Hello,

We sell workshop machines by catalogue to schools, college labs and small sign shops. They keep asking for a floor-standing CO2 laser engraving cutter for plywood, acrylic and card. Please design one for 200 machines a year. It is a middle-priced product: buyers compare prices, but expect it to last.

It needs an 80 W laser and a working area of 900 x 600 mm. The beam should cross the work at up to 700 mm/s from side to side and 500 mm/s front to back. The work table must carry 20 kg, adjust under power at 8 mm/s and take stock up to 130 mm thick. Now and then a sheet as wide as the working area, up to 8 mm thick, but longer than the machine, has to go through. Users want to watch the job and clear out offcuts easily.

Classrooms are tight. With everything that sticks out, keep it within 1650 mm wide, 1300 mm deep and 1150 mm high with the lid shut. It should weigh under 250 kg and roll on a level floor. Rooms run from 10 to 35 °C.

The supply is one 230 V, 16 A circuit. The machine itself may draw 900 W; the customer's chiller, air pump and extraction blower, 8 A together, plug into it. Their hoses are 8 mm bore for water, 6 mm outside for air and 150 mm for extraction. Our roller attachment for mugs has a four-pole GX16 plug and must work with it.

Pupils will use it, so it must be Class 1 to IEC 60825-1 when closed up, with an emergency stop. A locked door must withstand a 100 N pull.

We have a general fabrication and machine shop with paint and assembly, and regular suppliers for castings, mouldings, extrusions, pressings, springs, circuit boards and catalogue parts.

Regards,
Product manager

**Design reasoning**

**What the room and the pupils demand**

Three things set the design: a 900 x 600 mm field inside a 1650 x 1300 mm footprint, a beam no pupil can reach, and 200 machines a year. The table load is 20 kg of stock plus about 18 kg of table, so the lift must raise roughly 373 N. The beam carries no payload, so the fast axes only have to move themselves.

**Move the light, not the sheet**

A fixed beam over a moving table needs twice the sheet's width: 1800 mm, which is already too wide. So the sheet lies still and mirrors move.

An 80 W sealed tube is 1250 mm long. Laid front to back it would leave 50 mm of the permitted depth for mirror, high-voltage end and extraction port. I lay it across the rear, behind a bulkhead. One mirror sends the beam forward, one on the gantry sends it right, and one in the head sends it down. The price is a path that varies from about 0.6 to 2.1 m, so the spot varies slightly over the field.

The chamber opens 1070 mm wide between two columns. The right column takes controls and electrics. The body is 1450 x 1070 x 1020 mm.

**A welded cabinet that need not be accurate**

At 200 a year, press tools for panels this large would not pay. The cabinet is 1.5 mm DC01 sheet, laser cut, folded or rolled, welded on laps and powder-coated. Doors and lid are 1.2 mm. Welded plates 6 to 12 mm thick carry the hinges, castors and drives.

Welding will not hold two rails parallel, 1150 mm apart. Milling the finished cabinet would need a very large machine. Instead, each side has an extruded aluminium beam with a milled rail seat. It stands on four shim packs, adjustable from 0 to 4 mm, and shifts 3 mm either way in slots.

Two 50 x 25 mm tubes under the floor stiffen it from front to back near the lift screws.

**Front to back: one motor for two belts**

Two motors could pull the gantry askew if one lost steps. I use one 2 N m stepper in the middle, geared 20:60, driving a 12 mm shaft to each side. A 24-tooth, 3 mm pulley moves 72 mm a turn, so the gantry moves 24 mm per motor turn. At 500 mm/s the motor turns at 1250 rpm and has about 0.3 N m left: 0.3 x 2π / 0.024 = 79 N, or 70 N after losses.

At the 470 N peak each shaft carries 235 N x 11.5 mm = 2.7 N m and twists by about 0.09 mm at the belt, if both sides share the load equally. Loosening a coupling hub squares the gantry.

**Side to side: a light head**

The X beam is a hollow 40 x 60 mm extrusion with one 15 mm rail on its front. Under its own weight, rail and head it sags about 0.03 mm. A 1.2 N m stepper drives through 20:48, or 30 mm a turn. Driving the pulley directly would make a full step 0.36 mm; geared, it is 0.15 mm. At 700 mm/s, 0.22 N m x 2π / 0.030 = 46 N, of which I count on 40 N.

Rubber buffers stand 916 and 616 mm apart in travel, so 8 mm is left beyond each edge of the field.

**The table and what falls through it**

A scissor lift would occupy the space where offcuts fall. Four Tr16x4 screws at the corners leave it free, and one belt keeps them in step. Their lead angle is about 5°, so greased brass nuts should hold without a brake. The motor moves the table 2 mm a turn: 1 N m gives 3140 N, and with about 30% screw efficiency some 900 N, against 373 N needed.

Honeycomb lies on 25 aluminium blades. The table goes 150 mm down and 5 mm up. At the bottom its frame clears the scrap drawer by 5 mm. The drawer slides out 540 mm through the front door.

**Keeping the beam in**

The lid has a 5 mm tinted acrylic window, which stops the CO2 wavelength. Between 10 and 35 °C it grows about 1.15 mm more than the steel; its spacers leave 1.6 mm, as 1.2 mm would spare only 0.05 mm, less than cutting tolerances.

Lid, front door, upper side doors and tube cover each have a coded two-channel switch. Two relay contacts in series release the laser. The stop button drops the contactor, cutting drives and beam together. Front and rear slots, 980 x 20 mm, pass long sheets. Their covers need a spanner.

Cam locks hold the doors. A 100 N pull at an upper side door's edge puts 119 N on its cam; even 30 mm out, at the tip, that gives about 137 MPa beside the square hole, against a yield of 235 MPa.

The lid weighs about 15 kg. Its two 350 N springs give 36 N m when shut, against 62 N m of weight, leaving about 34 N at the handle. Pressed in, they push about a third harder, but 48 N m still leaves the lid shut. Open, they give 55 N m against 24 N m, so it takes about 41 N to pull the lid down. If one fails, the other has 27 N m, or 26 N m at 10 °C: under a tenth to spare on an estimated weight, so it isn't shown to hold. Lid and spring must be measured; 400 N springs would give 30 N m there, and still leave the lid shut. Springs of 250 N, with their feet 14 mm lower, would then leave 20 N m, and the lid would sink.

**Making the moving pieces**

Beams and blades are extruded because their section is constant. End plates, bearing blocks and mirror mounts are milled from 6061 plate or block and anodised; castings would need the same seats machined afterwards. Shafts are turned from ground C45 bar. Tube, optics, guides, belts, screws, motors and electrical units are bought; the interlock board is made to our layout.

**Wires, water and air**

Two drag chains serve the gantry and head. The high-voltage lead passes the deck through a sealed gland with a drip loop, and the tube's live end is potted. The tube shelf drains at the rear. A selector hands the Y driver to the GX16 socket for the roller attachment.

**Assembly and service**

The coated cabinet receives castors, lift and table first, then the Y drive and beams. The gantry is built on the bench and slides in through an upper side door. The X belt and head follow, then tube, electrics, lid and doors. The tube lifts out through the 1390 mm wide rear cover.

**Check against the brief**

- Volume, 200 a year: met; the made pieces need three extrusion dies, but no press or casting tools.
- Field and laser: met; 916 x 616 mm of travel, 80 W tube.
- 700 and 500 mm/s: met by calculation in mid travel; at the edges 700 is to be tested and 500 is not reached. The head counts as about 2.4 kg with its rotor; reaching 700 mm/s in 8 mm needs a mean 74 N from a drive that falls from 225 to 40 N. The gantry, about 12.5 kg with its rotor, needs 195 N from one that falls from 470 to 70 N. Even if that falls evenly with speed, 500 mm/s takes 9.7 mm; at a constant 70 N it takes 0.5 x 12.5 x 0.5² / 70 = 22 mm. So the gantry crosses the outer 2 to 14 mm at front and rear more slowly. Whether "up to" 500 mm/s allows that is to be asked of the product manager; if not, each end needs about 14 mm more travel.
- Table, 20 kg at 8 mm/s: met; 900 N available.
- Stock 130 mm thick: met; about 150 mm before the lower limit sensor.
- Long sheets: met; an 8 mm sheet in focus clears the slot's lower edge by 3 mm. Its ends must be held up outside, as the machine has no supports there.
- Watching and clearing: met through window and drawer. The drawer is 800 mm wide, so crumbs from the outer 50 mm each side need a vacuum cleaner.
- Size: met; 1457 x 1156 x 1020 mm over locks, handle and port, and 1498 mm wide with the castor pedals swung out, against 1650 x 1300 x 1150 mm.
- Mass under 250 kg: met on estimate, 194 kg with the roller attachment from a class figure, though adding up the pieces gives nearer 219 kg. To be weighed.
- Rolling: met; four 100 kg castors. Even 250 kg on three is 83 kg each.
- 10 to 35 °C: to be tested. Over the whole range the window has 0.45 mm to spare.
- Supply: met on the current budget; 6 A plus 8 A for the outlets. The 900 W is to be measured: 18 kV x 28 mA = 504 W for the tube and 11 A x 24 V = 264 W leave 132 W for losses, so the supplies must be about 85% efficient.
- Hoses and roller plug: met; barbs for 8 mm bore, a push-in union for 6 mm, a 148 mm spigot and a four-pole GX16 socket. Whether the roller runs properly is open: its motor's current and steps must be matched to the Y driver.
- Class 1: missed until the slots have hoods and switches; the rest is to be tested. The relays do not monitor each other, so a stuck one would go unseen. Their linked break contacts therefore lie in the key's start circuit, where a stuck one blocks the next start; on the board, whose tracks aren't in the model yet, this 230 V circuit must keep 8 mm from the 24 V tracks. The lower side doors lock but have no switch, as they open only on the bays outside the beam. The right one bares mains and high voltage, so its lock has a key that fits no other door. The slot covers have no switch either: with a long sheet in the slots the machine is not closed up, and must be supervised. Each slot needs a hood that closes round the sheet, keeping light in and fingers out, and a switch that sees cover or hood in place; the hood's depth has to be worked out. The model that follows has neither these hoods nor their switches, and they hold up its release.
- Emergency stop: met; its break contact drops the contactor, which only the key brings in again.
- 100 N door pull: met by calculation at the cam; the whole door is to be tested.
- Middle price: not costed, nor is a long life shown; before release the parts must be priced, and the wear of belts, guides and lift nuts worked out.

Other weak spots remain. The steppers run without encoders, so lost steps go unseen. The table has no homing or focus probe. The X rail's hole pitch must be confirmed on the first rails.

design.py (build123d, millimetres) builds the pieces and their assembly, and ends with product, the parts list, where each made piece names the folder of its shop programs. Its other words: bodies: what moves as one, the first standing still; joins: how the copies of a body hold; joints: a tree, each at 0 in the pose drawn; stops: copies that meet at the end of a range; loops: pins that close a linkage; couples: gears, screws, belts and cables; cables: drawn only; order: each copy with the way it comes from, and how far; show: about six seconds of the product at work; carries: the load of its use; yearly: how many are made in a year; spec: the ratings, loads, sizes and flows of such a product; drives: what moves each axis; tools: tool points with their payload; tolerances: datums, sizes and fits that matter, by piece. Part 1 of 5:

FILE: design.py
"""CO2 laser engraving cutter, 900 x 600, 80 W, on a leg stand.

Cabinet panels are dimensioned from the cabinet's datum: left side, front face, floor.
Gantry pieces are dimensioned from the middle of the gantry: under the beam line, on top of the end plates.
Head pieces are dimensioned from the middle of the third mirror.
"""

from contextlib import contextmanager
from itertools import cycle
from math import atan2, cos, degrees, dist, pi, radians, sin, sqrt, tan

from build123d import *


# ---- Cabinet
WIDTH, DEPTH, TOP, BELLY = 1450, 1070, 1020, 395
NOSE_R = 90
WALL, SKIN = 1.5, 1.2  # cabinet sheet; lid and door sheet
GAP = 1.5  # round lid and doors
EDGE_BREAK = 0.25  # on cut edges that lie open to the hand
FLOOR_RIM, RETURN, RETURN_ENDS = 22, 20, (125, 895)  # flanges that the skins lap; the walls' end before the nose at this y and z
MID, BAY = 682, 1070  # middle and width of the opening between the columns
LEFT, RIGHT = MID - BAY / 2, MID + BAY / 2
FLOOR, CEILING, BACK = BELLY + WALL, TOP - WALL, DEPTH - WALL
SILL_TOP, BAND_FOOT, BAND_TOP, BAND_LIP = 424, 664, 810, 30
TOP_BAND = (682, 930)
SLOT_Z, SLOT, SLOT_COVER, SLOT_COVER_T, SLOT_STUD = 702, (980, 20), (1067, 24), 2, 515
CONSOLE_X, CONSOLE_CUT = (1246, 1434), 104  # the flat is sunk into the nose at 45 degrees
KEYPAD, KEYPAD_BACK, KEYPAD_SCREWS = (176, 126, 7), (150, 104, 22), (164, 110)
WELL_AT, WELL, BUTTON_PITCH = (1351, 684), (122, 66, 20), 60
TRAY_AT, TRAY = (1335, 410), (170, 340, 10)
METER_Y, METER_CUT = -125, (76, 39)
PARTITION, DECK, SHELF, SHELF_Y, BULKHEAD_Y = 552, 742, 738, 820, 920
RIB_T, RIB_W, RIB_FOOT = 8, 30, 780
PAD_T = 8  # welded plates that take threads
GROMMET_HOLE = 28
RIGHT_DECK_HOLES = [(1410, 60), (1362, 400), (1410, 880), (1410, 835)]  # all in front of the bulkhead, away from the water
LEFT_DECK_HOLES = [(35, 945), (35, 1045)]
PARTITION_HOLES, BULKHEAD_HOLE = [(682, 460), (668, 715)], (1388, 925)
GLAND_AT, GLAND_D, DRAIN = (1373, 1038), 12, (30, 5)  # the high-voltage lead is sealed in the deck; spilt water runs out at the rear
SELECTOR_AT, SELECTOR_D, SELECTOR_DEEP = (230, 693), 6, 16
ROTARY_SOCKET_AT, ROTARY_SOCKET_D, ROTARY_SOCKET_DEEP = (275, 693), 16, 12  # GX16
EXHAUST_Z, EXHAUST_D, EXHAUST_PLATE, EXHAUST_BOLTS = 560, 148, 200, 170  # for 150 hose
INLET_AT, OUTLETS_AT = (1395, 450), [(1395, z) for z in (520, 570, 620)]
INLET_CUT, OUTLET_CUT = (36, 27), (32.5, 24.8)  # IEC 60320 C20 and F, snap-in
FAN_AT, FAN, FAN_BOLTS, EARTH_AT, DATA_AT = (1290, 470), 80, 71.5, (1355, 450), (1270, 700)
WATER_AT, AIR_AT, FITTING_D = [(35, 460), (100, 460)], (1395, 700), 14
FLOW_AT, FLOW_SCREWS = (1000, 600), 42

# ---- Stand
LEG, LEG_WALL = (80, 40), 2
LEG_X, LEG_Y = (65, WIDTH - 65), (105, DEPTH - 105)
CASTOR_H, WHEEL_D, CASTOR_TRAIL, CASTOR_BOLTS = 90, 63, 24, (52, 52)
CASTOR_PAD, CASTOR_Y = 72, (135, DEPTH - 135)
SKID_Z = CASTOR_H + PAD_T
LEG_Z = SKID_Z + LEG[1]
SKID_L = LEG_Y[1] - LEG_Y[0] + LEG[1] - 2 * WALL
BELLY_TUBE, BELLY_TUBE_X = (50, 25), 465
FRAME_TUBE = (40, 20)

# ---- Lid and doors
LID_FOOT, LID_REAR, LID_OPEN = 812, 680, 70
WINDOW_Y, WINDOW, WINDOW_R, WINDOW_LAP, WINDOW_T = 394, (764, 332), 25, 16, 5
WINDOW_TAPE, WINDOW_SPACER, WINDOW_STUD_L = (12, 1.5), (4.3, 8, 6), 16  # the spacers leave the foam 1 thick
CLAMP_W, CLAMP_T, CLAMP_STUDS = 28, 2, ((-360, -120, 120, 360), (-100, 100))  # strips under the pane's rim
CLAMP_STUD = WINDOW_LAP + 0.8 + WINDOW_SPACER[1] / 2  # the pane has room to grow over 25 K
WINDOW_STUDS = [(x, s * (WINDOW[1] / 2 + CLAMP_STUD)) for s in (-1, 1) for x in CLAMP_STUDS[0]] + [(s * (WINDOW[0] / 2 + CLAMP_STUD), y) for s in (-1, 1) for y in CLAMP_STUDS[1]]
HANDLE_Z, HANDLE_PITCH, HANDLE_OUT, HANDLE_D, HANDLE_R = 865, 102, 34, 8, 12
DOUBLER_W, DOUBLER_T = 140, 6  # behind the handle
LID_PIVOT, NECK_R, NECK_W, CHEEK_X, CHEEK_T = (715, 1004), (42, 72), 22, 533, 6
LID_BUSH_BORE, LID_BUSH_D, LID_BUSH_FIT, LID_BUSH_FLANGE = 8.1, 11, 11.04, (16, 1.5)
LID_RIB, LID_RIB_Y, BUFFER_H = 20, (180, 660), 3
STRUT_FOOT, STRUT_HEAD, STRUT_EYE = (640, 964), (400, 1004), 10  # either spring alone holds the open lid
COVER_STRUT_FOOT, COVER_STRUT_HEAD, COVER_RIB_Y, COVER_HANDLE_Z = (1035, 780), (955, 955), 985, 838  # shut, the spring is past centre
LID_STRUT, COVER_STRUT = (dist(STRUT_FOOT, STRUT_HEAD), 360, 120, 220), (dist(COVER_STRUT_FOOT, COVER_STRUT_HEAD), 280, 100, 150)  # shut, long, stroke, piston
STRUT_COLLAR, STRUT_BORE, FOOT_BUSH, HEAD_BUSH = 20, 6.4, (14, 12.4), (7, 10.4)  # lengths of collar and journal
HORN_Y = (Vector(STRUT_FOOT) - Vector(LID_PIVOT)).rotate(Axis.Z, LID_OPEN).X + STRUT_COLLAR / 2  # the open lid's horn meets the foot bush
FRONT_DOOR, LOCK_X, LOCK_IN = (BAY, BAND_FOOT - SILL_TOP), 311, 36
UPPER_DOOR_AT, LOWER_DOOR_AT = (500, 760), (535, 425)  # middle of the lower edge
UPPER_DOOR, LOWER_DOOR = (780, 230), (990, 280)
COVER_W, COVER_FOOT, COVER_LOCK_X, COVER_PIVOT = 1390, 800, 240, 30
DOOR_DEEP, PIVOT_IN, DOOR_PIVOT = 18.5, 10, 11.5  # pivots lie behind the face, and in from the opening's edge
DOOR_OPEN, COVER_OPEN = [round(2 * degrees(atan2(edge, PIVOT_IN))) for edge in (DOOR_PIVOT, COVER_PIVOT)]  # the face meets that edge; the cover is then past centre
KEEPER, KEEPER_T, KEEPER_L, LONG_KEEPER_L, LUG_T = 20, 3, 760, 970, 6
LOCK_D, LOCK_FLATS, LOCK_SQUARE, CAM_T = 19, 16, 6, 4
CAM_DEEP = WALL + KEEPER + 0.8
COVER_LUG_X = (WIDTH + COVER_W) / 2 - GAP - SKIN - LUG_T
GUARD, GUARD_SCREWS, GUARD_LEAD = (36, 26, 13), [(-11, 19), (11, 19)], (18, 7, 6.5)  # coded switch and its magnet, each drawn from its sensing face
GUARD_GAP, GUARD_DROP, GUARD_X, GUARD_STUD_L = 3, 31, {KEEPER_L: 120, LONG_KEEPER_L: 390}, 20  # from the middle of an opening's lock edge
LID_GUARD_X, SWITCH_BRACKET, SWITCH_BRACKET_T = 1100, (50, 28), 4
LID_GUARD_Y = SKIN + LID_RIB + SWITCH_BRACKET_T
STUD_L, KEEPER_STUD, STAY_LOOP, STAY_DROP = 12, 13, 24, 45  # wire-rope stays carry the open doors
DOOR_EARTH, FRONT_EARTH_X = 50, 490  # studs above and behind a door's lower edge
LID_EARTH, BAND_EARTH, COVER_EARTH, BULKHEAD_EARTH = (202, 630), (202, 725), (650, 1015), (500, 950)

# ---- Standard parts of the drives
RAIL, RAIL_PITCH, RAIL_SEAT, BLOCK_L, BLOCK_W, BLOCK_H, BLOCK_BOLTS = 15, 60, 9.7, 61.4, 34, 28, 26  # HGR15 with HGH15CA
RAIL_PAD, RAIL_GROOVE = (22, 2), 16  # a seat is milled along each beam's pad, and the rail is pushed against its shoulder
THREAD_ZONE = 0.15  # position of each thread under the X rail
MOTOR, MOTOR_BOLTS, MOTOR_PILOT, MOTOR_FLANGE, MOTOR_SHAFT = 57, 47.14, 38.1, 5, (8, 21)  # NEMA 23
LONG_MOTOR, SHORT_MOTOR, MOTOR_SOCKET = 76, 56, MOTOR / 2 + 6
MOTOR_SHIFT = 1  # in its pilot hole, to tension a reducer belt
MOTOR_BAY, MOTOR_WEB, PINION_OUT = 62, 4, 14.5  # a motor is sunk into its plate, so that the pinion's middle lies this far out on its shaft
BEARING_BORE, BEARING_D, BEARING_W, BEARING_LAND, BALL_ROW = 10, 26, 8, 15.1, (22.5, 4.5)  # 6000-2RS
JOURNAL, BEARING_SEAT, BEARING_RELIEF = BEARING_BORE + 0.01, BEARING_D + 0.01, 22  # m5 and H7: the housings slide off for a belt change
SHAFT, FLAT, SET_SCREW, LEAD_IN = 12, 0.5, 4, 0.3
DOWEL, DOWEL_PRESS, DOWEL_SLIP, DOWEL_OUT = (4, 12), 3.98, 4.04, 5  # ISO 2338 m6
BELT_W, BELT_T, LIFT_BELT_T, PULLEY_W = 15, 1.9, 3, 19  # HTD 3M and 5M
PULLEY_D = {(20, 3): 18.3, (24, 3): 22.2, (48, 3): 45.1, (60, 3): 56.5, (20, 5): 30.7, (40, 5): 62.5}  # by teeth and pitch
DRIVE_D, BELT_A_TURN = PULLEY_D[24, 3], 24 * 3
IDLER_W, LIFT_IDLER_D = 21, 32
BUMPER, BUMPER_Z = 15, 18  # each buffer lies along its rail, and meets the block's end above the rail's channel
BUFFER_BRACKET, BUFFER_SLOT_Z = (13, 25, 5), BUMPER_Z - 2  # width, height and wall; the M4 stud rests on the slot's floor
BLOCK_T, BLOCK_CENTRE, BLOCK_FOOT, BLOCK_SCREWS = 12, 50, 8, 52  # bearing blocks
JAW, JAW_SCREWS, JAW_GROOVE = (16, 32, 6), 23, (BELT_W + 0.6, 1.3)
JAW_TEETH, JAW_SLOT = (5, 3), (14.4, 2, 2.2)  # count and pitch; centres, width and depth of the slots for the belt's teeth
FORK, FORK_BACK, FORK_SCREWS, FORK_GAP, PIN_SEAT, ANCHOR_T = (20, 32), 32, 16, 12, 4.98, 5  # 8.8 of take-up, and the screws end short of the idler

# ---- Y axis
Y_AT, Y_TRAVEL = 395, 616
Y_RAIL_X, Y_RAIL_L, Y_BLOCK, Y_BELT_X = 575, 675, 85, 539
RAIL_BED_Y, RAIL_BED_W, RAIL_BED_Z = (35, 1000), 60, DECK + PAD_T
Y_BEAM, Y_BEAM_Y, Y_FOOT, Y_BOLTS = (40, 35), (46, 835), (20, 11), (100, 330, 560, 790)
Y_INNER = Y_RAIL_X - Y_BEAM[0] / 2
Y_BOLT_X, Y_SLOT = (Y_BEAM[0] + Y_FOOT[0]) / 2, (4, 8)  # each beam shifts 3 either way
SHIM_W, SHIM_T = 30, 2  # made up at each bolt, between 0 and 4, until both rails lie in one plane
Y_RAIL_Z = RAIL_BED_Z + Y_BEAM[1]
Y_ANCHOR_SCREWS = [(-16, 8), (10, 31)]
Y_IDLER = Y_BEAM_Y[0] + FORK_GAP + FORK_BACK
Y_SHAFT_Y, Y_SHAFT_Z = 870, RAIL_BED_Z + BLOCK_CENTRE
Y_CENTRES, Y_BRACKET_SCREWS = 75.6, 74  # belt 3M-276
STUB_SHOULDER, STUB_END, STUB_TAIL = 12, 46, BEARING_BORE - 0.02
STUB_SEAT, Y_REDUCER_X = STUB_SHOULDER + BEARING_W + 0.5, STUB_SHOULDER + MOTOR_WEB - PINION_OUT
COUPLING_X, COUPLING, HUB_SCREWS, HUB_SEAT = 48, (30, 40), [(10, -13), (10, 13)], 4  # a hub is loosened to square the gantry
CROSS_SHAFT_FROM = COUPLING_X + 2
Y_SENSOR = (816, 30)  # each home sensor is half covered 9 before the buffer
Y_FLAG_X, Y_FLAG_Y, Y_FLAG_SCREWS = (596, 616), 80, [(604, 86), (604, 96)]

# ---- Gantry and X axis
X_TRAVEL, X_RAIL_L, X_RAIL_Z = 916, 975, 42
END_T, END_INNER, END_Y = 10, 480, (12, 122)
GANTRY_Z = Y_RAIL_Z + BLOCK_H + END_T
X_BEAM, X_BEAM_L, X_BEAM_Y = (40, 60), 1034, 59
X_BEAM_BOLTS = [(x, y) for x in (490, 508) for y in (72, 88)]
X_BEAM_DOWELS = [(499, 70), (499, 91)]
Y_JAWS = (28, 112)
X_PULLEY_X, X_PULLEY_Y, X_BELT_Z = 546, 60, 17
X_CENTRES = 60  # belt 3M-225
POST_D, POST_H, POST_FIT, POST_SEAT = 10, 52, 9.95, 1.5  # the posts' ends sit in both plates, and line up the bearings
X_REDUCER_Z = POST_H + MOTOR_WEB - PINION_OUT
POSTS = [(x, X_PULLEY_Y + s * 36) for x in (539, 646) for s in (-1, 1)]
X_ANCHOR, X_ANCHOR_X, X_ANCHOR_SCREWS = 30, -X_PULLEY_X - FORK_BACK - FORK_GAP, [(21, -9), (21, 9)]
CHAIN, CHAIN_LINK, CHAIN_END, CHAIN_SCREWS, CHAIN_FOOT, CHAIN_BRACKET_T = (26, 20), 20, 32, 14, 3, 3
CHAIN_X, CHAIN_Y, CHAIN_TRAY_Z, CHAIN_TRAY_SCREWS = 12, 115, 29, [(x, 16) for x in (-440, 0, 440)]
Y_CHAIN_X, Y_CHAIN_FIXED, Y_CHAIN_MOVING = 680, 450, 55
SENSOR, SENSOR_TAIL, SENSOR_NOSE, SENSOR_SCREWS, SENSOR_GAP = 18, 6, 30, 10.5, 1.5  # SN04, which sees steel at 4
X_SENSOR, X_FLAG = (495, 62), (24, 46)

# ---- Optics
BEAM_X, BEAM_Z, TUBE_Y = 75, 880, 997
TUBE_D, TUBE_L, TUBE_FROM = 80, 1250, 125
TUBE_MOUNTS, LINER_T, SADDLE_BORE = (380, 1120), 5, 87  # saddle and strap meet, with the foam squeezed by 30%
SADDLE, SADDLE_FOOT, SADDLE_SCREWS, SADDLE_BOLTS = (116, 20), -70, 102, [(-30, -60), (30, -60)]
TUBE_SHIFT, JACK_L = 10, 30  # each mount is set 5 either way, sideways and in height
TUBE_BRACKET, TUBE_BRACKET_T, TUBE_BRACKET_SCREWS = (28, 90, 41), 3, [(28, -35), (28, 35)]
SLEEVE_D, SLEEVE_WALL, SLEEVE_L, TUBE_END, TUBE_NECK, TERMINAL = 66, 4, 45, (40, 25), 36, (28, 2)
PEDESTAL, PEDESTAL_T, PEDESTAL_Z, PEDESTAL_SCREWS = (100, 100), 2, 792, (126, 70)
MIRROR_D, MIRROR_T, MIRROR_RING, MIRROR_RING_BORE, MIRROR_RING_H = 25, 3, 27, 20, 6
MIRROR_PITCH, LENS_PITCH, KEY_SLOT = 1, 0.75, (2, 1.5)
ADJUSTER, ADJUSTER_PITCH = (9, 22, 30), 0.5  # knob, shank, length
CELL, CELL_T, CELL_LIP, CELL_GAP = 46, 8, 1.5, 4  # the gap: from the mirror's face to the block
ADJUSTERS, CELL_SPRINGS = [(19, 0), (-17, 17), (-17, -17)], [(0, 18.5), (0, -18.5)]
SPRING_D, SPRING_WIRE, SPRING_FITTED, SPRING_FREE = 5.2, 0.7, 9, 12
BEAM_BORE, PRISM, PRISM_SCREW = 16, (26, 14), 17
MIRROR_FOOT, MIRROR_STAND, MIRROR_DOWELS = BEAM_Z - CELL / 2, 30, [(-10, 0), (0, -10)]  # two dowels beside its screw set each block square
HEAD_FOOT, HEAD_SCREWS, HEAD_CLAMP_Z = -80, [(-19, -38), (-19, -50)], -68
HEAD_DOWELS = [(0, -15), (0, -45)]
HEAD_PLATE_T, HEAD_TOP, HEAD_JAW_X, HEAD_TOP_SCREWS = 8, 26, 41, 28
HEAD_RAIL_Z, HEAD_BELT_Z = GANTRY_Z + X_RAIL_Z - BEAM_Z, GANTRY_Z + X_BELT_Z - BEAM_Z
HEAD_BACK = CELL / 2 + HEAD_PLATE_T
X_BELT_FACE = X_PULLEY_Y - DRIVE_D / 2 - BELT_T
BARREL_D, BARREL_TOP, LENS_CELL_D, FOCUS_DOWN, FOCUS_UP = 22, -31, 28, 25, 5  # right down, the focus lies 2 under the blades' tips
BARREL_SLIDE, BARREL_FLAT = BARREL_D - 0.06, (HEAD_CLAMP_Z - FOCUS_UP - 3, HEAD_CLAMP_Z + FOCUS_DOWN + 2)
LENS_D, LENS_T, LENS_SEAT, LENS_THREAD, LENS_RING_H, FOCAL = 20, 2, -111.5, 21, 5, 63.5
NOZZLE_TOP, NOZZLE_THROAT, NOZZLE_TIP, NOZZLE_SPIGOT, NOZZLE_COLLAR, AIR_PORT_Z = -128, -165, -170, 8, 16, -136
NOZZLE_BORE = 2.5  # the throat clears the cone of the beam
DRILL_POINT = 1 / (2 * tan(radians(59)))  # for each mm of diameter
POINTER_Z, POINTER_OUT = -100, 40  # the air valve passes under it as the nozzle is unscrewed
POINTER_BORE, POINTER_SPOT, POINTER_SCREW_Z = 9.1, (12, 3), -1  # the spot face's diameter and place along the bore; the set screw's place
POINTER_TILT = degrees(atan2(POINTER_OUT, POINTER_Z - LENS_SEAT + LENS_T + FOCAL))

# ---- Bed and lift
BED_TOP, BED_TRAVEL, BED_RISE, BED, HONEYCOMB_T, HONEYCOMB_CELL = 700, 150, 5, (950, 650), 20, 19
BLADE, BLADE_L, BLADES, BLADE_PITCH, COMB, BLADE_STOP = (4, 25), 672, 25, 37.5, (930, 15, 2), (12, 22)
BED_FRAME_TOP = BED_TOP - HONEYCOMB_T - BLADE[1]
EAR_TOP, EAR_T = BED_FRAME_TOP - FRAME_TUBE[1], 6
LIFT_X, LIFT_Y, LIFT_D, LIFT_LEAD, NUT_SCREWS = 505, (170, 620), 16, 4, 38  # Tr16x4
LIFT_BASE, MOTOR_PAD_T, HOUSING_SINK = FLOOR + PAD_T, 10, 7
LIFT_FOOT, LIFT_HEAD, LIFT_BELT_Z = LIFT_BASE + BLOCK_T, 760, 427
LIFT_MOTOR_Y, LIFT_BRACKET, LIFT_BRACKET_T, LIFT_BRACKET_SCREWS = 791, (90, 80, 35), 4, (128, 44)  # belt 5M-3400
LIFT_IDLER_X = (PULLEY_D[20, 5] + LIFT_IDLER_D) / 2 + LIFT_BELT_T
LIFT_IDLER_Y = LIFT_Y[1] + (PULLEY_D[40, 5] + LIFT_IDLER_D) / 2 + LIFT_BELT_T
STOP_ROD, STOP_ROD_X = (12, LIFT_HEAD - EAR_TOP - BED_RISE), 30  # stand on the ears, and meet the screws' top blocks
LIMIT_Y, LIMIT_SHIFT = LIFT_Y[1] + 28, 3  # two sensors in slots see an ear 2.5 before each stop
LIMIT_Z = (EAR_TOP - EAR_T - BED_TRAVEL - SENSOR_GAP - SENSOR_NOSE, EAR_TOP + BED_RISE + SENSOR_GAP + SENSOR_NOSE)
DRAWER, DRAWER_Y, DRAWER_Z = (800, 690, 32), 385, 448
DRAWER_OUT, LEDGE_TAB = 540, (15, 15)  # two screw heads under the drawer meet the runners' tabs; its front is lifted to pass them
DRAWER_CATCHES = [(s * 373, DRAWER[1] / 2 - LEDGE_TAB[1] - DRAWER_OUT - 2.75) for s in (-1, 1)]
FLOOR_POST, POST_THREAD = (20, EAR_TOP - EAR_T - BED_TRAVEL - FLOOR), 14  # carry the drawer's runners, and stop drawer and bed
RUNNER_X, RUNNER_SCREWS, BED_STOP_X = 416, 400, 450
DRAWER_PLAY, RUNNER_SLOT, LIP_LAP = 0.5, (4, 6), (10, 20)  # each runner is set to the drawer's side

# ---- Electrical bay: places are (y, z) on the right partition
BACKPLATE_Y, BACKPLATE_Z, BACKPLATE_T, STANDOFF = (40, 652), (430, 680), 4, 10
BACKPLATE_X = MID + PARTITION + STANDOFF + BACKPLATE_T
BACKPLATE_SCREWS = [(50, 486), (185, 668), (510, 668), (628, 442)]
CONTROLLER_AT, CONTROLLER, CONTROLLER_SCREWS, CONTROLLER_PLUGS, PLUG_H = (102, 590), (110, 170, 35), (96, 158), 92, 16
DRIVERS_AT, DRIVER, DRIVER_SCREWS = [(y, 565) for y in (185, 230, 275)], (34, 118, 76), 112
FILTER_AT, FILTER, FILTER_SCREWS = (327, 555), (44, 56, 30), 70
DIN_AT, DIN_L, DIN_SCREWS, DIN_MODULE_H = (432, 545), 156, 140, 80  # EN 60715, 35 x 7.5
BREAKER_Y, CONTACTOR_Y, TERMINALS_Y, FUSES_Y = 373, 418, 477, (455, 470, 485, 500)
SUPPLY_AT, SUPPLY, SUPPLY_SCREWS = (577, 570), (115, 215, 30), (50, 150)
STRAP, STRAP_SCREWS = (148, 20, 2), 133
BOARD_AT, BOARD, BOARD_SCREWS = (420, 642), (120, 64, 1.6), (110, 54)
GUARDS = ["lid", "front door", "upper left door", "upper right door", "tube cover"]
BOARD_PLUGS = {"pointer": (-44, 22), "controller": (-14, -25), "coil": (4, -25), "key": (20, -25), **{name: (-44, 9 * k - 24) for k, name in enumerate(GUARDS)},
               **{name: (44, 22 - 11 * k) for k, name in enumerate(("light", "flow", "fan", "laser", "supply"))}}
DUCT_Y, DUCT_Z, DUCT, DUCT_PITCH, DUCT_SCREWS = (42, 508), 453, 40, 15, (80, 275, 470)
LASER_SUPPLY_AT, LASER_SUPPLY, LASER_SUPPLY_SCREWS = (850, 590), (280, 173, 97), (304, 100)
TIE_MOUNT = (20, 4)

# ---- Screws: head diameter, head height, key
CAP_HEAD = {3: (5.5, 3, 2.5), 4: (7, 4, 3), 5: (8.5, 5, 4), 6: (10, 6, 5)}
BUTTON_HEAD = {3: (5.7, 1.65, 2), 4: (7.6, 2.2, 2.5), 5: (9.5, 2.75, 3), 6: (10.5, 3.3, 4), 8: (14, 4.4, 5)}
CLEAR = {3: 3.4, 4: 4.5, 5: 5.5, 6: 6.6, 8: 9}
COARSE = {3: 0.5, 4: 0.7, 5: 0.8, 6: 1}
WASHER = {5: (10, 1), 6: (12, 1.6)}
ALIGN = {5: 7, 6: 8}  # holes in what is aligned on a weldment
CLINCH_HOLE, CLINCH_D = {4: 5.4, 5: 6.4}, {4: 7.9, 5: 8.7}

CUT = Mode.SUBTRACT
EAST, WEST, AFT, FORE, UP, DOWN = (1, 0, 0), (-1, 0, 0), (0, 1, 0), (0, -1, 0), (0, 0, 1), (0, 0, -1)
SIDES = (-1, 1)


# ======== Sketch planes, patterns and features


def level(z):
    return Plane.XY.offset(z)


def side_plane(x):
    """Sketch in (y, z); extrudes to the right."""
    return Plane.YZ.offset(x)


def front_plane(y):
    """Sketch in (x, z); extrudes to the front."""
    return Plane.XZ.offset(-y)


def four(pitch, centre=(0, 0)):
    """The corners of a bolt pattern."""
    a, b = pitch if isinstance(pitch, tuple) else (pitch, pitch)
    return [(centre[0] + i * a / 2, centre[1] + j * b / 2) for i in SIDES for j in SIDES]


def two(a, b, centre=(0, 0)):
    """Two spots, (a, b) apart."""
    return [(centre[0] + s * a / 2, centre[1] + s * b / 2) for s in SIDES]


def row(count, pitch, centre=0):
    return [centre + (k - (count - 1) / 2) * pitch for k in range(count)]


def keeper_length(door_length):
    return LONG_KEEPER_L if door_length in (FRONT_DOOR[0], LOWER_DOOR[0]) else KEEPER_L


def keeper_studs(length):
    return two(length - 2 * KEEPER_STUD, 0, (0, KEEPER_STUD))


def door_studs(opening):
    """Two for the stays, and one for the earth lead."""
    length, height = opening
    return two(keeper_length(length) - 2 * (KEEPER_STUD + STAY_LOOP), 0, (0, height - STAY_DROP)) + [(FRONT_EARTH_X * (opening == FRONT_DOOR), DOOR_EARTH)]


def magnet_studs(length, height=0):
    """They carry a guard's magnet; measured from the lock edge, or from the hinge edge if the height is given."""
    return [(GUARD_X[keeper_length(length)] + x, height - GUARD_DROP - GUARD_GAP - y) for x, y in GUARD_SCREWS]


def rail_holes(length, centre=0):
    return row(length // RAIL_PITCH, RAIL_PITCH, centre)


def bumper_spots(travel, centre=0):
    return row(2, travel + BLOCK_L + BUMPER, centre)


def field(u0, u1, v0, v1, r=0, mode=Mode.ADD):
    """A rectangle of the open sketch, by its edges."""
    with Locations(((u0 + u1) / 2, (v0 + v1) / 2)):
        if r:
            RectangleRounded(abs(u1 - u0), abs(v1 - v0), r, mode=mode)
        else:
            Rectangle(abs(u1 - u0), abs(v1 - v0), mode=mode)


def circles(d, spots=((0, 0),), mode=CUT):
    with Locations(*spots):
        Circle(d / 2, mode=mode)


def outline(*corners):
    """A face through corners (u, v) or (u, v, radius)."""
    area = sum(a[0] * b[1] - a[1] * b[0] for a, b in zip(corners, corners[1:] + corners[:1]))
    face = Face(Wire.make_polygon([c[:2] for c in corners[:: 1 if area > 0 else -1]]))
    for u, v, r in (c for c in corners if len(c) == 3):
        face = face.fillet_2d(r, [face.vertices().sort_by_distance((u, v, 0))[0]])
    return face


def folded(t, *corners):
    """The section of a sheet with square bends. It lies to the left of the corners; a third number is an inner radius other than t."""
    points = [Vector(c[:2]) for c in corners]
    lefts = [Vector(a.Y - b.Y, b.X - a.X).normalized() * t for a, b in zip(points, points[1:])]
    near, far = [corners[0]], [tuple(points[0] + lefts[0])[:2]]
    for corner, point, a, b in zip(corners[1:], points[1:], lefts, lefts[1:]):
        r = corner[2] if len(corner) == 3 else t
        turns_left = a.cross(b).Z > 0
        near.append((point.X, point.Y, r + t * turns_left))
        far.append((*tuple(point + a + b)[:2], r + t * (not turns_left)))
    return outline(*near, corners[-1], tuple(points[-1] + lefts[-1])[:2], *far[::-1])


def turned(*corners):
    """Half a section for revolve, through corners (diameter, z)."""
    return Plane.XZ * outline(*[(c[0] / 2, *c[1:]) for c in corners])


def block(x0, x1, y0, y1, z0, z1, mode=Mode.ADD):
    with Locations(((x0 + x1) / 2, (y0 + y1) / 2, (z0 + z1) / 2)):
        Box(abs(x1 - x0), abs(y1 - y0), abs(z1 - z0), mode=mode)


def rods(d, spots, a, b, axis="Z", mode=Mode.ADD):
    """Cylinders from a to b along an axis; spots give the other two coordinates."""
    k = "XYZ".index(axis)
    with Locations(*[(*spot[:k], (a + b) / 2, *spot[k:]) for spot in spots]):
        Cylinder(d / 2, abs(b - a), rotation=((0, 90, 0), (90, 0, 0), (0, 0, 0))[k], mode=mode)


def holes(d, spots, a, b, axis="Z"):
    rods(d, spots, a, b, axis, CUT)


def bored_seat(d, deep, place=Location()):
    """A bore with a lead-in; it opens at z = 0 of its place."""
    section = turned((0, 0), (d + 2 * LEAD_IN, 0), (d, -LEAD_IN), (d, -deep), (0, -deep))
    revolve(place * section, place.z_axis, mode=CUT)


def nosed(inset, rear, foot):
    """The cabinet's side view, set in from front and top."""
    return outline((inset, foot), (rear, foot), (rear, TOP - inset), (inset, TOP - inset, NOSE_R - inset))


def box_tube(size, wall, length):
    with BuildPart() as tube:
        with BuildSketch():
            RectangleRounded(*size, 2 * wall)
            RectangleRounded(size[0] - 2 * wall, size[1] - 2 * wall, wall, mode=CUT)
        extrude(amount=length)
    return tube.part


def pan(length, width, deep, t):
    """A sheet with its face on z = 0 and four flanges folded down; the corners are notched past the bends."""
    with BuildPart() as sheet:
        for plane, span, run in ((Plane.XZ, length, width), (Plane.YZ, width, length)):
            with BuildSketch(plane):
                add(folded(t, (span / 2, -deep), (span / 2, 0), (-span / 2, 0), (-span / 2, -deep)))
            extrude(amount=run / 2 - 2.5 * t, both=True)
    return sheet.part


def deburred(blank, t, edge):
    """A sheet with its cut edges broken on both faces. Round holes stay square, as clinched studs and nuts need them."""
    if not edge:
        return blank
    with BuildPart() as sheet:
        add(blank)
        across = sheet.edges().filter_by(lambda line: abs(line.length - t) < 0.001)
        cuts = sheet.faces().filter_by(lambda face: any(line in across for line in face.edges()))
        chamfer([line for line in cuts.edges() if line not in across and not line.is_closed], edge)
    return sheet.part


# ======== Stand


def make_leg():
    return box_tube(LEG, LEG_WALL, BELLY - LEG_Z)


def make_skid():
    with BuildPart() as skid:
        add(vented_tube(LEG, LEG_WALL, SKID_L))
        holes(6, two(0, LEG_Y[1] - LEG_Y[0], (0, SKID_L / 2)), 0, LEG[1] / 2, "Y")  # the legs vent through it
    return skid.part


def vented_tube(size, wall, length):
    with BuildPart() as tube:
        add(box_tube(size, wall, length))
        holes(6, [(0, length / 2)], -size[1] / 2, 0, "Y")  # vent for welding
    return tube.part


def make_belly_tube():
    return vented_tube(BELLY_TUBE, WALL, BACK - WALL)


def tube_cap(size, wall):
    with BuildPart() as cap:
        with BuildSketch():
            RectangleRounded(*size, 2 * wall)
        extrude(amount=WALL)
    return cap.part


def make_skid_cap():
    return tube_cap(LEG, LEG_WALL)


def make_belly_tube_cap():
    return tube_cap(BELLY_TUBE, WALL)


def make_castor_pad():
    with BuildPart() as pad:
        with BuildSketch():
            RectangleRounded(CASTOR_PAD, CASTOR_PAD, 5)
            circles(6, four(CASTOR_BOLTS))
        extrude(amount=PAD_T)
    return pad.part


def make_cross_tube():
    return vented_tube(FRAME_TUBE, WALL, WIDTH - 6 * WALL)


# ======== Cabinet


def make_floor():
    """Seen from below; walls, skins and sill lap its rim."""
    with BuildPart() as floor:
        add(pan(WIDTH - 2 * WALL, DEPTH - 2 * WALL, FLOOR_RIM, WALL))
        holes(4, [(x - WIDTH / 2, DEPTH / 2 - y) for x, y in map(EARTH_SPOTS.get, LOW_DOORS)], -WALL, 0)
    return floor.part


def partition(s, deck_holes):
    """The wall of a side bay, folded over into the deck that carries a Y beam."""
    x, edge = MID + s * PARTITION, WIDTH - WALL if s > 0 else WALL
    with BuildPart() as wall:
        with BuildSketch(front_plane(BACK)):
            add(folded(WALL, *[(edge, DECK), (x, DECK), (x, FLOOR)][::s]))
        extrude(amount=BACK - WALL)
        with BuildSketch(side_plane(x)):
            with Locations(*[(y, FLOOR) for y in LEG_Y]):
                Rectangle(FRAME_TUBE[0] + 1, 2 * FRAME_TUBE[1])
        extrude(amount=WALL, both=True, mode=CUT)
        for y in (0, DEPTH):  # notches for the floor's rim and the side wall's returns
            block(x - WALL, x + WALL, y - 3 * WALL, y + 3 * WALL, FLOOR, FLOOR + FLOOR_RIM, CUT)
            block(edge, edge - s * (RETURN - 1), y - 2 * WALL, y + 2 * WALL, DECK - WALL, DECK, CUT)
            block(edge, edge - s * WALL, y - 3 * WALL, y + 3 * WALL, DECK - WALL, DECK, CUT)
        holes(GROMMET_HOLE, deck_holes, DECK - WALL, DECK)
    return wall.part


def make_left_partition():
    x = MID - PARTITION
    with BuildPart() as wall:
        add(partition(-1, LEFT_DECK_HOLES))
        holes(CLINCH_HOLE[4], two(FLOW_SCREWS, 0, FLOW_AT), x - WALL, x, "X")
        holes(4, [EARTH_SPOTS["upper left door"]], DECK - WALL, DECK)
    return wall.part


def make_right_partition():
    x = MID + PARTITION
    with BuildPart() as wall:
        add(partition(1, RIGHT_DECK_HOLES))
        holes(GROMMET_HOLE, PARTITION_HOLES, x, x + WALL, "X")
        holes(7.1, BACKPLATE_SCREWS, x, x + WALL, "X")
        with BuildSketch(side_plane(x)), Locations(*[(y, z) for y in row(2, SENSOR_SCREWS, LIMIT_Y) for z in LIMIT_Z]):
            SlotCenterToCenter(LIMIT_SHIFT, CLEAR[3], rotation=90)
        extrude(amount=WALL, mode=CUT)
        holes(SELECTOR_D + 0.3, [SELECTOR_AT], x, x + WALL, "X")
        holes(ROTARY_SOCKET_D + 0.3, [ROTARY_SOCKET_AT], x, x + WALL, "X")
        holes(GLAND_D + 0.3, [GLAND_AT], DECK - WALL, DECK)
        holes(CLINCH_HOLE[4], four(LASER_SUPPLY_SCREWS, LASER_SUPPLY_AT), x, x + WALL, "X")
        holes(4, [EARTH_SPOTS["upper right door"]], DECK - WALL, DECK)
        holes(CLEAR[3], two(CHAIN_SCREWS, 0, (MID + Y_CHAIN_X, Y_CHAIN_FIXED)), DECK - WALL, DECK)
    return wall.part


def make_tube_shelf():
    with BuildPart() as shelf:
        with BuildSketch(side_plane(MID)):
            add(folded(WALL, (BACK, SHELF), (SHELF_Y, SHELF), (SHELF_Y, SHELF - 18)))
        extrude(amount=PARTITION, both=True)
        for x in TUBE_MOUNTS:
            holes(CLINCH_HOLE[5], four(PEDESTAL_SCREWS, (x, TUBE_Y)), SHELF - WALL, SHELF)
    return shelf.part


def make_bulkhead():
    with BuildPart() as bulkhead:
        with BuildSketch(front_plane(BULKHEAD_Y + WALL)):
            field(WALL, WIDTH - WALL, DECK, CEILING)
            field(MID - PARTITION + 1, MID + PARTITION - 1, SHELF, DECK)
            for s in SIDES:
                field(MID + s * (PARTITION - 1), MID + s * (Y_INNER + RAIL_BED_W + 1), DECK, RAIL_BED_Z + 0.5, mode=CUT)
            with Locations((0, TOP), (WIDTH, TOP)):  # notches for the side walls' returns
                Rectangle(2 * RETURN + 1, 4 * WALL, mode=CUT)
                Rectangle(4 * WALL, 6 * WALL, mode=CUT)
            circles(44, [(BEAM_X, BEAM_Z)])
            circles(GROMMET_HOLE, [BULKHEAD_HOLE])
            circles(4, [BULKHEAD_EARTH])
        extrude(amount=WALL)
    return bulkhead.part


def side_wall(s):
    """Its outside is x = 0. Front, top and rear edge are returned, and lie against column skin and rear panel."""
    (nose_y, nose_z), foot, notch = RETURN_ENDS, FLOOR + FLOOR_RIM, 2.5 * WALL
    front, rear, top, inward = WALL + notch, BACK - notch, CEILING - notch, -s * RETURN
    with BuildPart() as wall:
        with BuildSketch(side_plane(0)):
            add(nosed(WALL, nose_y - WALL, nose_z + WALL))
            field(WALL, BACK, BELLY, foot - WALL)
            add(outline((front, BELLY), (rear, BELLY), (rear, top), (front, top, NOSE_R)))
            for (length, height), (y, z) in ((UPPER_DOOR, UPPER_DOOR_AT), (LOWER_DOOR, LOWER_DOOR_AT)):
                field(y - length / 2, y + length / 2, z, z + height, mode=CUT)
        extrude(amount=-s * WALL)
        for plane, corners, length in ((level(foot), [(inward, WALL), (0, WALL), (0, RETURN)], nose_z - foot),
                                       (level(foot), [(0, DEPTH - RETURN), (0, BACK), (inward, BACK)], top - foot),
                                       (front_plane(rear), [(0, TOP - RETURN), (0, CEILING), (inward, CEILING)], rear - nose_y)):
            with BuildSketch(plane):
                add(folded(WALL, *corners[::s]))
            extrude(amount=length)
    return wall.part


def make_left_side_wall(edge=EDGE_BREAK):
    return deburred(side_wall(-1), WALL, edge)


def make_right_side_wall(edge=EDGE_BREAK):
    return deburred(side_wall(1), WALL, edge)


def make_rear_panel(edge=EDGE_BREAK):
    with BuildPart() as panel:
        with BuildSketch(front_plane(DEPTH)):
            field(0, WIDTH, BELLY, CEILING)
            field((WIDTH - COVER_W) / 2, (WIDTH + COVER_W) / 2, COVER_FOOT, TOP, mode=CUT)
            with Locations((MID, SLOT_Z)):
                RectangleRounded(*SLOT, 3, mode=CUT)
            circles(4, two(2 * SLOT_STUD, 0, (MID, SLOT_Z)))
            circles(EXHAUST_D - 4, [(MID, EXHAUST_Z)])
            circles(CLINCH_HOLE[5], four(EXHAUST_BOLTS, (MID, EXHAUST_Z)))
            circles(CLEAR[4], four(FAN_BOLTS, FAN_AT))
            circles(FITTING_D + 0.5, [*WATER_AT, AIR_AT])
            with Locations(INLET_AT):
                Rectangle(*INLET_CUT, mode=CUT)
            with Locations(*OUTLETS_AT, DATA_AT):
                Rectangle(*OUTLET_CUT, mode=CUT)
            with Locations(FAN_AT), GridLocations(0, 8, 1, 8):
                SlotOverall(60, 5, mode=CUT)
            circles(4, [EARTH_AT])
            with Locations(*[(x, SHELF + DRAIN[1] / 2) for x in TUBE_MOUNTS]):
                SlotOverall(*DRAIN, mode=CUT)
        extrude(amount=WALL)
    return deburred(panel.part, WALL, edge)


def column_skin(x0, x1):
    """Front, nose and top of a column in one sheet, notched for the tube cover."""
    with BuildPart() as skin:
        with BuildSketch(side_plane(x0)):
            add(folded(WALL, (DEPTH, TOP), (0, TOP, NOSE_R - WALL), (0, BELLY)))
        extrude(amount=x1 - x0)
        block((WIDTH - COVER_W) / 2, (WIDTH + COVER_W) / 2, TOP_BAND[1], DEPTH, CEILING, TOP, CUT)
    return skin.part


def make_left_column_skin(edge=EDGE_BREAK):
    return deburred(column_skin(0, LEFT), WALL, edge)


def make_right_column_skin(edge=EDGE_BREAK):
    with BuildPart() as skin:
        add(column_skin(RIGHT, WIDTH))
        block(*CONSOLE_X, 0, CONSOLE_CUT, TOP - CONSOLE_CUT, TOP, CUT)
        for plane, centre, size in ((front_plane(WALL), WELL_AT, WELL), (level(CEILING), TRAY_AT, TRAY)):
            with BuildSketch(plane), Locations(centre):
                RectangleRounded(*size[:2], 3)
            extrude(amount=WALL, mode=CUT)
    return deburred(skin.part, WALL, edge)


def make_console_plate():
    with BuildPart() as plate:
        with BuildSketch():
            Rectangle(CONSOLE_X[1] - CONSOLE_X[0], (CONSOLE_CUT - WALL) * sqrt(2))
            RectangleRounded(KEYPAD_BACK[0] + 1, KEYPAD_BACK[1] + 1, 1, mode=CUT)
            circles(CLEAR[3], four(KEYPAD_SCREWS))
        extrude(amount=-WALL)
    return plate.part


def make_console_cheek():
    reach = CONSOLE_CUT + 12
    with BuildPart() as cheek:
        with BuildSketch(side_plane(0)):
            add(outline((WALL, TOP - reach), (8, TOP - reach), (reach, TOP - 8), (reach, CEILING), (WALL, CEILING, NOSE_R - WALL)))
        extrude(amount=WALL)
    return cheek.part


def make_button_well():
    with BuildPart() as well:
        add(pan(WELL[0] + 2 * SKIN, WELL[1] + 2 * SKIN, WELL[2], SKIN))
        holes(22.3, two(BUTTON_PITCH, 0), -SKIN, 0)  # IEC 60947-5-1, 22 mm
    return well.part


def make_meter_tray():
    with BuildPart() as tray:
        add(pan(TRAY[0] + 2 * SKIN, TRAY[1] + 2 * SKIN, TRAY[2], SKIN))
        with BuildSketch(), Locations((0, -METER_Y)):
            Rectangle(*METER_CUT)
        extrude(amount=-SKIN, mode=CUT)
    return tray.part


def make_column_rib():
    y, z = STRUT_FOOT
    with BuildPart() as rib:
        with BuildSketch(side_plane(0)):
            add(nosed(WALL, BULKHEAD_Y, RIB_FOOT))
            add(nosed(WALL + RIB_W, BULKHEAD_Y, RIB_FOOT), mode=CUT)
            add(outline((y - 45, CEILING - RIB_W), (y - 18, z - 18, 10), (y + 18, z - 18, 10), (y + 45, CEILING - RIB_W)))
            circles(6, [LID_PIVOT, STRUT_FOOT])
        extrude(amount=RIB_T)
    return rib.part


def make_front_sill(edge=EDGE_BREAK):
    with BuildPart() as sill:
        with BuildSketch(front_plane(WALL)):
            field(LEFT, RIGHT, BELLY, SILL_TOP)
        extrude(amount=WALL)
    return deburred(sill.part, WALL, edge)


def make_front_band(edge=EDGE_BREAK):
    with BuildPart() as band:
        with BuildSketch(side_plane(LEFT)):
            add(folded(WALL, (BAND_LIP, BAND_TOP), (0, BAND_TOP), (0, BAND_FOOT)))
        extrude(amount=BAY)
        with BuildSketch(front_plane(WALL)), Locations((MID, SLOT_Z)):
            RectangleRounded(*SLOT, 3)
        extrude(amount=WALL, mode=CUT)
        holes(6, two(2 * SLOT_STUD, 0, (MID, SLOT_Z)), 0, WALL, "Y")
        block(*row(2, GUARD[0] + 2, LID_GUARD_X), LID_GUARD_Y, BAND_LIP, BAND_TOP - WALL, BAND_TOP, CUT)  # the lid's switch lies flush in here
    return deburred(band.part, WALL, edge)


def make_top_band(edge=EDGE_BREAK):
    front, rear = TOP_BAND
    with BuildPart() as band:
        with BuildSketch(side_plane(LEFT)):
            add(folded(WALL, (rear, TOP), (front, TOP), (front, TOP - 25)))
        extrude(amount=BAY)
        for x in (LEFT, RIGHT):  # the lid's goosenecks pass here
            block(x - 16, x + 16, front, front + 2.5 * WALL, TOP - 25, TOP, CUT)
        holes(4, [BAND_EARTH], CEILING, TOP)
    return deburred(band.part, WALL, edge)


def make_rail_bed():
    with BuildPart() as bed:
        with BuildSketch():
            field(0, RAIL_BED_W, *RAIL_BED_Y)
            circles(6, [(Y_BEAM[0] / 2 + Y_BOLT_X, y) for y in Y_BOLTS])
            circles(5, two(0, BLOCK_SCREWS, (BLOCK_T / 2, Y_SHAFT_Y)))
        extrude(amount=PAD_T)
    return bed.part


def make_lift_bed():
    span = LIFT_Y[1] - LIFT_Y[0]
    with BuildPart() as bed:
        with BuildSketch():
            Rectangle(RAIL_BED_W, span + 76)
            circles(5, [spot for y in row(2, span) for spot in two(0, BLOCK_SCREWS, (0, y))])
        extrude(amount=PAD_T)
    return bed.part


def make_lift_motor_pad():
    idlers = LIFT_IDLER_Y - LIFT_MOTOR_Y
    with BuildPart() as pad:
        with BuildSketch():
            add(outline((-80, 45, 5), (-80, -45, 5), (-50, idlers - 16, 5), (50, idlers - 16, 5), (80, -45, 5), (80, 45, 5)))
            circles(6, four(LIFT_BRACKET_SCREWS))
            circles(8, two(2 * LIFT_IDLER_X, 0, (0, idlers)))
        extrude(amount=MOTOR_PAD_T)
    return pad.part


def make_reducer_pad():
    x = STUB_SHOULDER + BLOCK_T / 2
    with BuildPart() as pad:
        with BuildSketch():
            RectangleRounded(120, 90, 6)
            circles(5, two(0, BLOCK_SCREWS, (-x, 0)) + two(0, Y_BRACKET_SCREWS, (x, 0)))
        extrude(amount=RAIL_BED_Z - SHELF)
    return pad.part


def make_floor_post():
    d, high = FLOOR_POST
    with BuildPart() as post:
        revolve(turned((0, 0), (d, 0), (d, high - 0.5), (d - 1, high), (5, high), (5, high - POST_THREAD), (0, high - POST_THREAD)))
    return post.part


def make_mirror_post():
    high = MIRROR_FOOT - RAIL_BED_Z
    with BuildPart() as post:
        with BuildSketch():
            Rectangle(MIRROR_STAND, MIRROR_STAND)
        extrude(amount=high)
        holes(6, [(0, 0)], high - POST_THREAD, high)
        holes(DOWEL_SLIP, MIRROR_DOWELS, high - DOWEL_OUT - 1, high)
    return post.part


def keeper_angle(length):
    """The door shuts on its front, the cam passes behind it, and the stays hang from its studs."""
    with BuildPart() as keeper:
        with BuildSketch(side_plane(0)):
            field(0, KEEPER, 0, KEEPER_T)
            field(0, KEEPER_T, 0, KEEPER)
        extrude(amount=length / 2, both=True)
        holes(4, keeper_studs(length), 0, KEEPER_T)
        holes(3, [(-GUARD_X[length] - x, KEEPER_T + GUARD_DROP - y) for x, y in GUARD_SCREWS], 0, KEEPER_T)  # for a guard's switch
    return keeper.part


def make_door_keeper():
    return keeper_angle(KEEPER_L)


def make_long_door_keeper():
    return keeper_angle(LONG_KEEPER_L)


def make_pivot_lug():
    with BuildPart() as lug:
        with BuildSketch():
            field(-10, 10, WALL - PIVOT_IN, 10)
            circles(5)
        extrude(amount=LUG_T)
    return lug.part


def make_switch_bracket():  # one carries the lid's switch, and one its magnet
    wide, high = SWITCH_BRACKET
    with BuildPart() as bracket:
        with BuildSketch():
            field(-wide / 2, wide / 2, WALL, WALL + high, 2)
            circles(3, GUARD_SCREWS)
        extrude(amount=-SWITCH_BRACKET_T)
    return bracket.part


def make_strut_anchor():  # stands on the deck against the rear panel
    y, z = COVER_STRUT_FOOT
    with BuildPart() as anchor:
        with BuildSketch(side_plane(0)):
            add(outline((y - 20, DECK), (BACK, DECK, 4), (BACK, z + 15), (y - 15, z + 15, 12)))
            circles(6, [COVER_STRUT_FOOT])
        extrude(amount=LUG_T)
    return anchor.part


# ======== Lid, doors and covers


def make_lid_skin(edge=EDGE_BREAK):
    with BuildPart() as skin:
        with BuildSketch(side_plane(MID)):
            add(folded(SKIN, (LID_REAR, TOP), (0, TOP, NOSE_R - SKIN), (0, LID_FOOT)))
        extrude(amount=BAY / 2 - GAP, both=True)
        with BuildSketch(level(TOP)), Locations((MID, WINDOW_Y)):
            RectangleRounded(*WINDOW, WINDOW_R)
            circles(4, WINDOW_STUDS, Mode.ADD)
        extrude(amount=-SKIN, mode=CUT)
        holes(CLEAR[4], two(HANDLE_PITCH, 0, (MID, HANDLE_Z)), 0, SKIN, "Y")
        holes(4, [LID_EARTH], TOP - SKIN, TOP)
    return deburred(skin.part, SKIN, edge)

def make_lid_cheek():  # runs on as the gooseneck of the hinge, and ends in the horn that stops it
    (y, z), (inner, outer), foot = LID_PIVOT, NECK_R, BAND_TOP + BUFFER_H
    half, horn, tip = NECK_W / 2, y + HORN_Y, z - outer - 25
    with BuildPart() as cheek:
        with BuildSketch(side_plane(0)) as blank:
            add(nosed(SKIN, LID_REAR, foot))
            add(nosed(SKIN + RIB_W, LID_REAR, foot), mode=CUT)
            add(outline((y - outer, z + 1), (y - outer, z - outer, outer), (y + half, z - outer), (y + half, z + 1)))
            circles(2 * inner, [LID_PIVOT])
            add(outline((y - half, z), (y - half, z - inner - 4), (y, z - outer), (horn, z - outer, 5), (horn, tip, 2), (horn + 14, tip, 6),
                        (horn + 28, z - inner, 12), (y + half, z - inner, 10), (y + half, z)))
            for nook in ((y - half, z - inner, 0), (y - outer, TOP - SKIN - RIB_W, 0)):
                fillet(blank.vertices().sort_by_distance(nook)[0], 6)
            circles(NECK_W, [LID_PIVOT], Mode.ADD)
            circles(LID_BUSH_D, [LID_PIVOT])
            circles(6, [STRUT_HEAD])
        extrude(amount=CHEEK_T)
    return cheek.part


def make_lid_rib():
    return vented_tube((LID_RIB, LID_RIB), SKIN, 2 * (CHEEK_X - CHEEK_T))


def make_lid_bush():
    flange, t = LID_BUSH_FLANGE
    with BuildPart() as bush:
        revolve(turned((LID_BUSH_BORE, -t), (flange, -t), (flange, 0), (LID_BUSH_FIT, 0), (LID_BUSH_FIT, CHEEK_T - 0.5), (LID_BUSH_D - 0.6, CHEEK_T), (LID_BUSH_BORE, CHEEK_T)))
    return bush.part


def strut_bush(collar, journal):
    end = collar + journal
    with BuildPart() as bush:
        revolve(turned((STRUT_BORE, 0), (STRUT_COLLAR, 0), (STRUT_COLLAR, collar), (STRUT_EYE, collar), (STRUT_EYE, end - LEAD_IN), (STRUT_EYE - 2 * LEAD_IN, end), (STRUT_BORE, end)))
    return bush.part


def make_strut_foot_bush():
    return strut_bush(*FOOT_BUSH)


def make_strut_head_bush():
    return strut_bush(*HEAD_BUSH)


def make_handle_doubler():  # stands on the lid's front rib
    with BuildPart() as doubler:
        with BuildSketch():
            field(-DOUBLER_W / 2, DOUBLER_W / 2, BAND_TOP + BUFFER_H + LID_RIB - HANDLE_Z, 20, 3)
            circles(CLEAR[4], two(HANDLE_PITCH, 0))
        extrude(amount=-DOUBLER_T)
    return doubler.part


def make_window():
    """It has no holes, and floats between the clamp strips' spacers."""
    with BuildPart() as pane:
        with BuildSketch():
            RectangleRounded(WINDOW[0] + 2 * WINDOW_LAP, WINDOW[1] + 2 * WINDOW_LAP, 10)
        extrude(amount=WINDOW_T)
    return pane.part


def clamp_strip(length, studs):
    """Drawn from the edge of the window's opening."""
    with BuildPart() as strip:
        with BuildSketch():
            field(-length / 2, length / 2, 0, CLAMP_W, 2)
            circles(CLEAR[4], [(x, CLAMP_STUD) for x in studs])
        extrude(amount=-CLAMP_T)
    return strip.part


def make_long_window_clamp():
    return clamp_strip(WINDOW[0] + 2 * CLAMP_W, CLAMP_STUDS[0])


def make_short_window_clamp():
    return clamp_strip(WINDOW[1] - 2, CLAMP_STUDS[1])


def make_handle():
    half = HANDLE_PITCH / 2
    with BuildPart() as handle:
        with BuildLine():
            FilletPolyline((-half, 0, 0), (-half, 0, HANDLE_OUT), (half, 0, HANDLE_OUT), (half, 0, 0), radius=HANDLE_R)
        with BuildSketch(), Locations((-half, 0)):
            Circle(HANDLE_D / 2)
        sweep()
        holes(4, two(HANDLE_PITCH, 0), 0, 7)
    return handle.part


def lock_hole():
    with BuildSketch() as hole:
        Circle(LOCK_D / 2 + 0.2)
        Rectangle(LOCK_FLATS + 0.4, 2 * LOCK_D, mode=Mode.INTERSECT)
    return hole.sketch


def door(opening, locks):
    """Drawn from the middle of the opening's hinge edge, with z outward."""
    length, height = opening
    with BuildPart() as leaf:
        with Locations((0, height / 2)):
            add(pan(length - 2 * GAP, height - 2 * GAP, DOOR_DEEP, SKIN))
        with BuildSketch(), Locations(*[(x, height - LOCK_IN) for x in locks]):
            add(lock_hole())
        extrude(amount=-SKIN, mode=CUT)
        holes(7.3, [(DOOR_PIVOT, -PIVOT_IN)], -length / 2, length / 2, "X")
        holes(4, door_studs(opening), -SKIN, 0)  # flush studs
    return leaf.part


def guard_door(opening, locks):
    with BuildPart() as leaf:
        add(door(opening, locks))
        holes(3, magnet_studs(*opening), -SKIN, 0)  # flush studs
    return leaf.part


def make_front_door(edge=EDGE_BREAK):
    return deburred(guard_door(FRONT_DOOR, (-LOCK_X, LOCK_X)), SKIN, edge)


def make_upper_side_door(edge=EDGE_BREAK):
    return deburred(guard_door(UPPER_DOOR, (0,)), SKIN, edge)


def make_lower_side_door(edge=EDGE_BREAK):
    with BuildPart() as leaf:
        add(door(LOWER_DOOR, (0,)))
        with BuildSketch(), Locations((0, 100)), GridLocations(480, 12, 2, 8):
            SlotOverall(100, 5)
        extrude(amount=-SKIN, mode=CUT)
    return deburred(leaf.part, SKIN, edge)


def make_tube_cover(edge=EDGE_BREAK):
    front, foot = TOP_BAND[1] + GAP, COVER_FOOT + GAP
    with BuildPart() as cover:
        with BuildSketch(side_plane(WIDTH / 2)):
            add(folded(SKIN, (DEPTH - DOOR_DEEP, foot), (DEPTH, foot), (DEPTH, TOP), (front, TOP), (front, TOP - DOOR_DEEP)))
        extrude(amount=COVER_W / 2 - GAP, both=True)
        with BuildSketch(front_plane(DEPTH)), Locations(*two(2 * COVER_LOCK_X, 0, (WIDTH / 2, COVER_FOOT + LOCK_IN))):
            add(lock_hole())
        extrude(amount=SKIN, mode=CUT)
        holes(4, [COVER_EARTH], TOP - SKIN, TOP)
        holes(CLEAR[4], two(HANDLE_PITCH, 0, (WIDTH / 2, COVER_HANDLE_Z)), DEPTH - SKIN, DEPTH, "Y")
        holes(3, [(WIDTH / 2 + x, COVER_FOOT - y) for x, y in magnet_studs(COVER_W)], DEPTH - SKIN, DEPTH, "Y")
        block(*row(2, GUARD[0] + 8, WIDTH / 2 + GUARD_X[KEEPER_L]), DEPTH - DOOR_DEEP, DEPTH - 6, foot, foot + SKIN, CUT)  # passes the switch
    return deburred(cover.part, SKIN, edge)


def make_tube_cover_cheek():
    front, foot, rear, top = TOP_BAND[1] + GAP + SKIN, COVER_FOOT + GAP + SKIN, DEPTH - SKIN, TOP - SKIN
    y, z = DEPTH - DOOR_DEEP, TOP - DOOR_DEEP
    with BuildPart() as cheek:
        with BuildSketch(side_plane(0)):
            add(outline((y, foot), (rear, foot, 2), (rear, top, 2), (front, top, 2), (front, z), (y, z, 30)))
            circles(7.3, [(TOP_BAND[1] + COVER_PIVOT, TOP - PIVOT_IN)])
        extrude(amount=SKIN)
    return cheek.part


def make_cover_rib():  # carries the gas spring's moment along the cover
    return vented_tube((LID_RIB, LID_RIB), SKIN, COVER_W - 2 * (GAP + SKIN) - LUG_T)


def make_cover_lug():
    (y, z), top = COVER_STRUT_HEAD, TOP - SKIN
    front, rear = row(2, LID_RIB + 12, COVER_RIB_Y)
    with BuildPart() as lug:
        with BuildSketch(side_plane(0)):
            add(outline((front, top), (rear, top), (rear, top - 28, 10), (y + 3, z - 18, 10), (y - 18, z + 3, 10), (front, top - 26, 10)))
            circles(6, [COVER_STRUT_HEAD])
        extrude(amount=LUG_T)
    return lug.part


def make_lock_cam():
    with BuildPart() as cam:
        with BuildSketch():
            field(-8, 8, -8, 30, 6)
            Rectangle(LOCK_SQUARE + 0.2, LOCK_SQUARE + 0.2, mode=CUT)
        extrude(amount=-CAM_T)
    return cam.part


def cover_strip(hole):
    with BuildPart() as cover:
        with BuildSketch():
            RectangleRounded(*SLOT_COVER, 1)
            circles(hole, two(2 * SLOT_STUD, 0))
        extrude(amount=SLOT_COVER_T)
    return cover.part


def make_slot_cover(edge=EDGE_BREAK):
    return deburred(cover_strip(4), SLOT_COVER_T, edge)  # for flush studs


def make_rear_slot_cover(edge=EDGE_BREAK):
    return deburred(cover_strip(6), SLOT_COVER_T, edge)


def make_exhaust_spigot():
    with BuildPart() as spigot:
        with BuildSketch():
            Circle(EXHAUST_D / 2)
            circles(EXHAUST_D - 2 * WALL)
        extrude(amount=45)
    return spigot.part


def make_exhaust_flange():
    with BuildPart() as flange:
        with BuildSketch():
            RectangleRounded(EXHAUST_PLATE, EXHAUST_PLATE, 12)
            circles(EXHAUST_D - 4)
            circles(CLEAR[5], four(EXHAUST_BOLTS))
        extrude(amount=WALL)
    return flange.part


def make_exhaust_grille():
    with BuildPart() as grille:
        with BuildSketch():
            RectangleRounded(EXHAUST_PLATE, EXHAUST_PLATE, 12)
            with GridLocations(72, 12, 2, 12):
                SlotOverall(68, 8, mode=CUT)
            circles(CLEAR[5], four(EXHAUST_BOLTS))
        extrude(amount=WALL)
    return grille.part


# ======== Bed and lift


def make_foot_housing():
    with BuildPart() as housing:
        with BuildSketch():
            RectangleRounded(38, BLOCK_SCREWS + 20, 8)
            circles(BEARING_RELIEF)
            circles(ALIGN[5], two(0, BLOCK_SCREWS))
        extrude(amount=BLOCK_T)
        bored_seat(BEARING_SEAT, BEARING_W, Pos(0, 0, BLOCK_T))
        holes(13, two(0, BLOCK_SCREWS), BLOCK_T - HOUSING_SINK, BLOCK_T)
    return housing.part
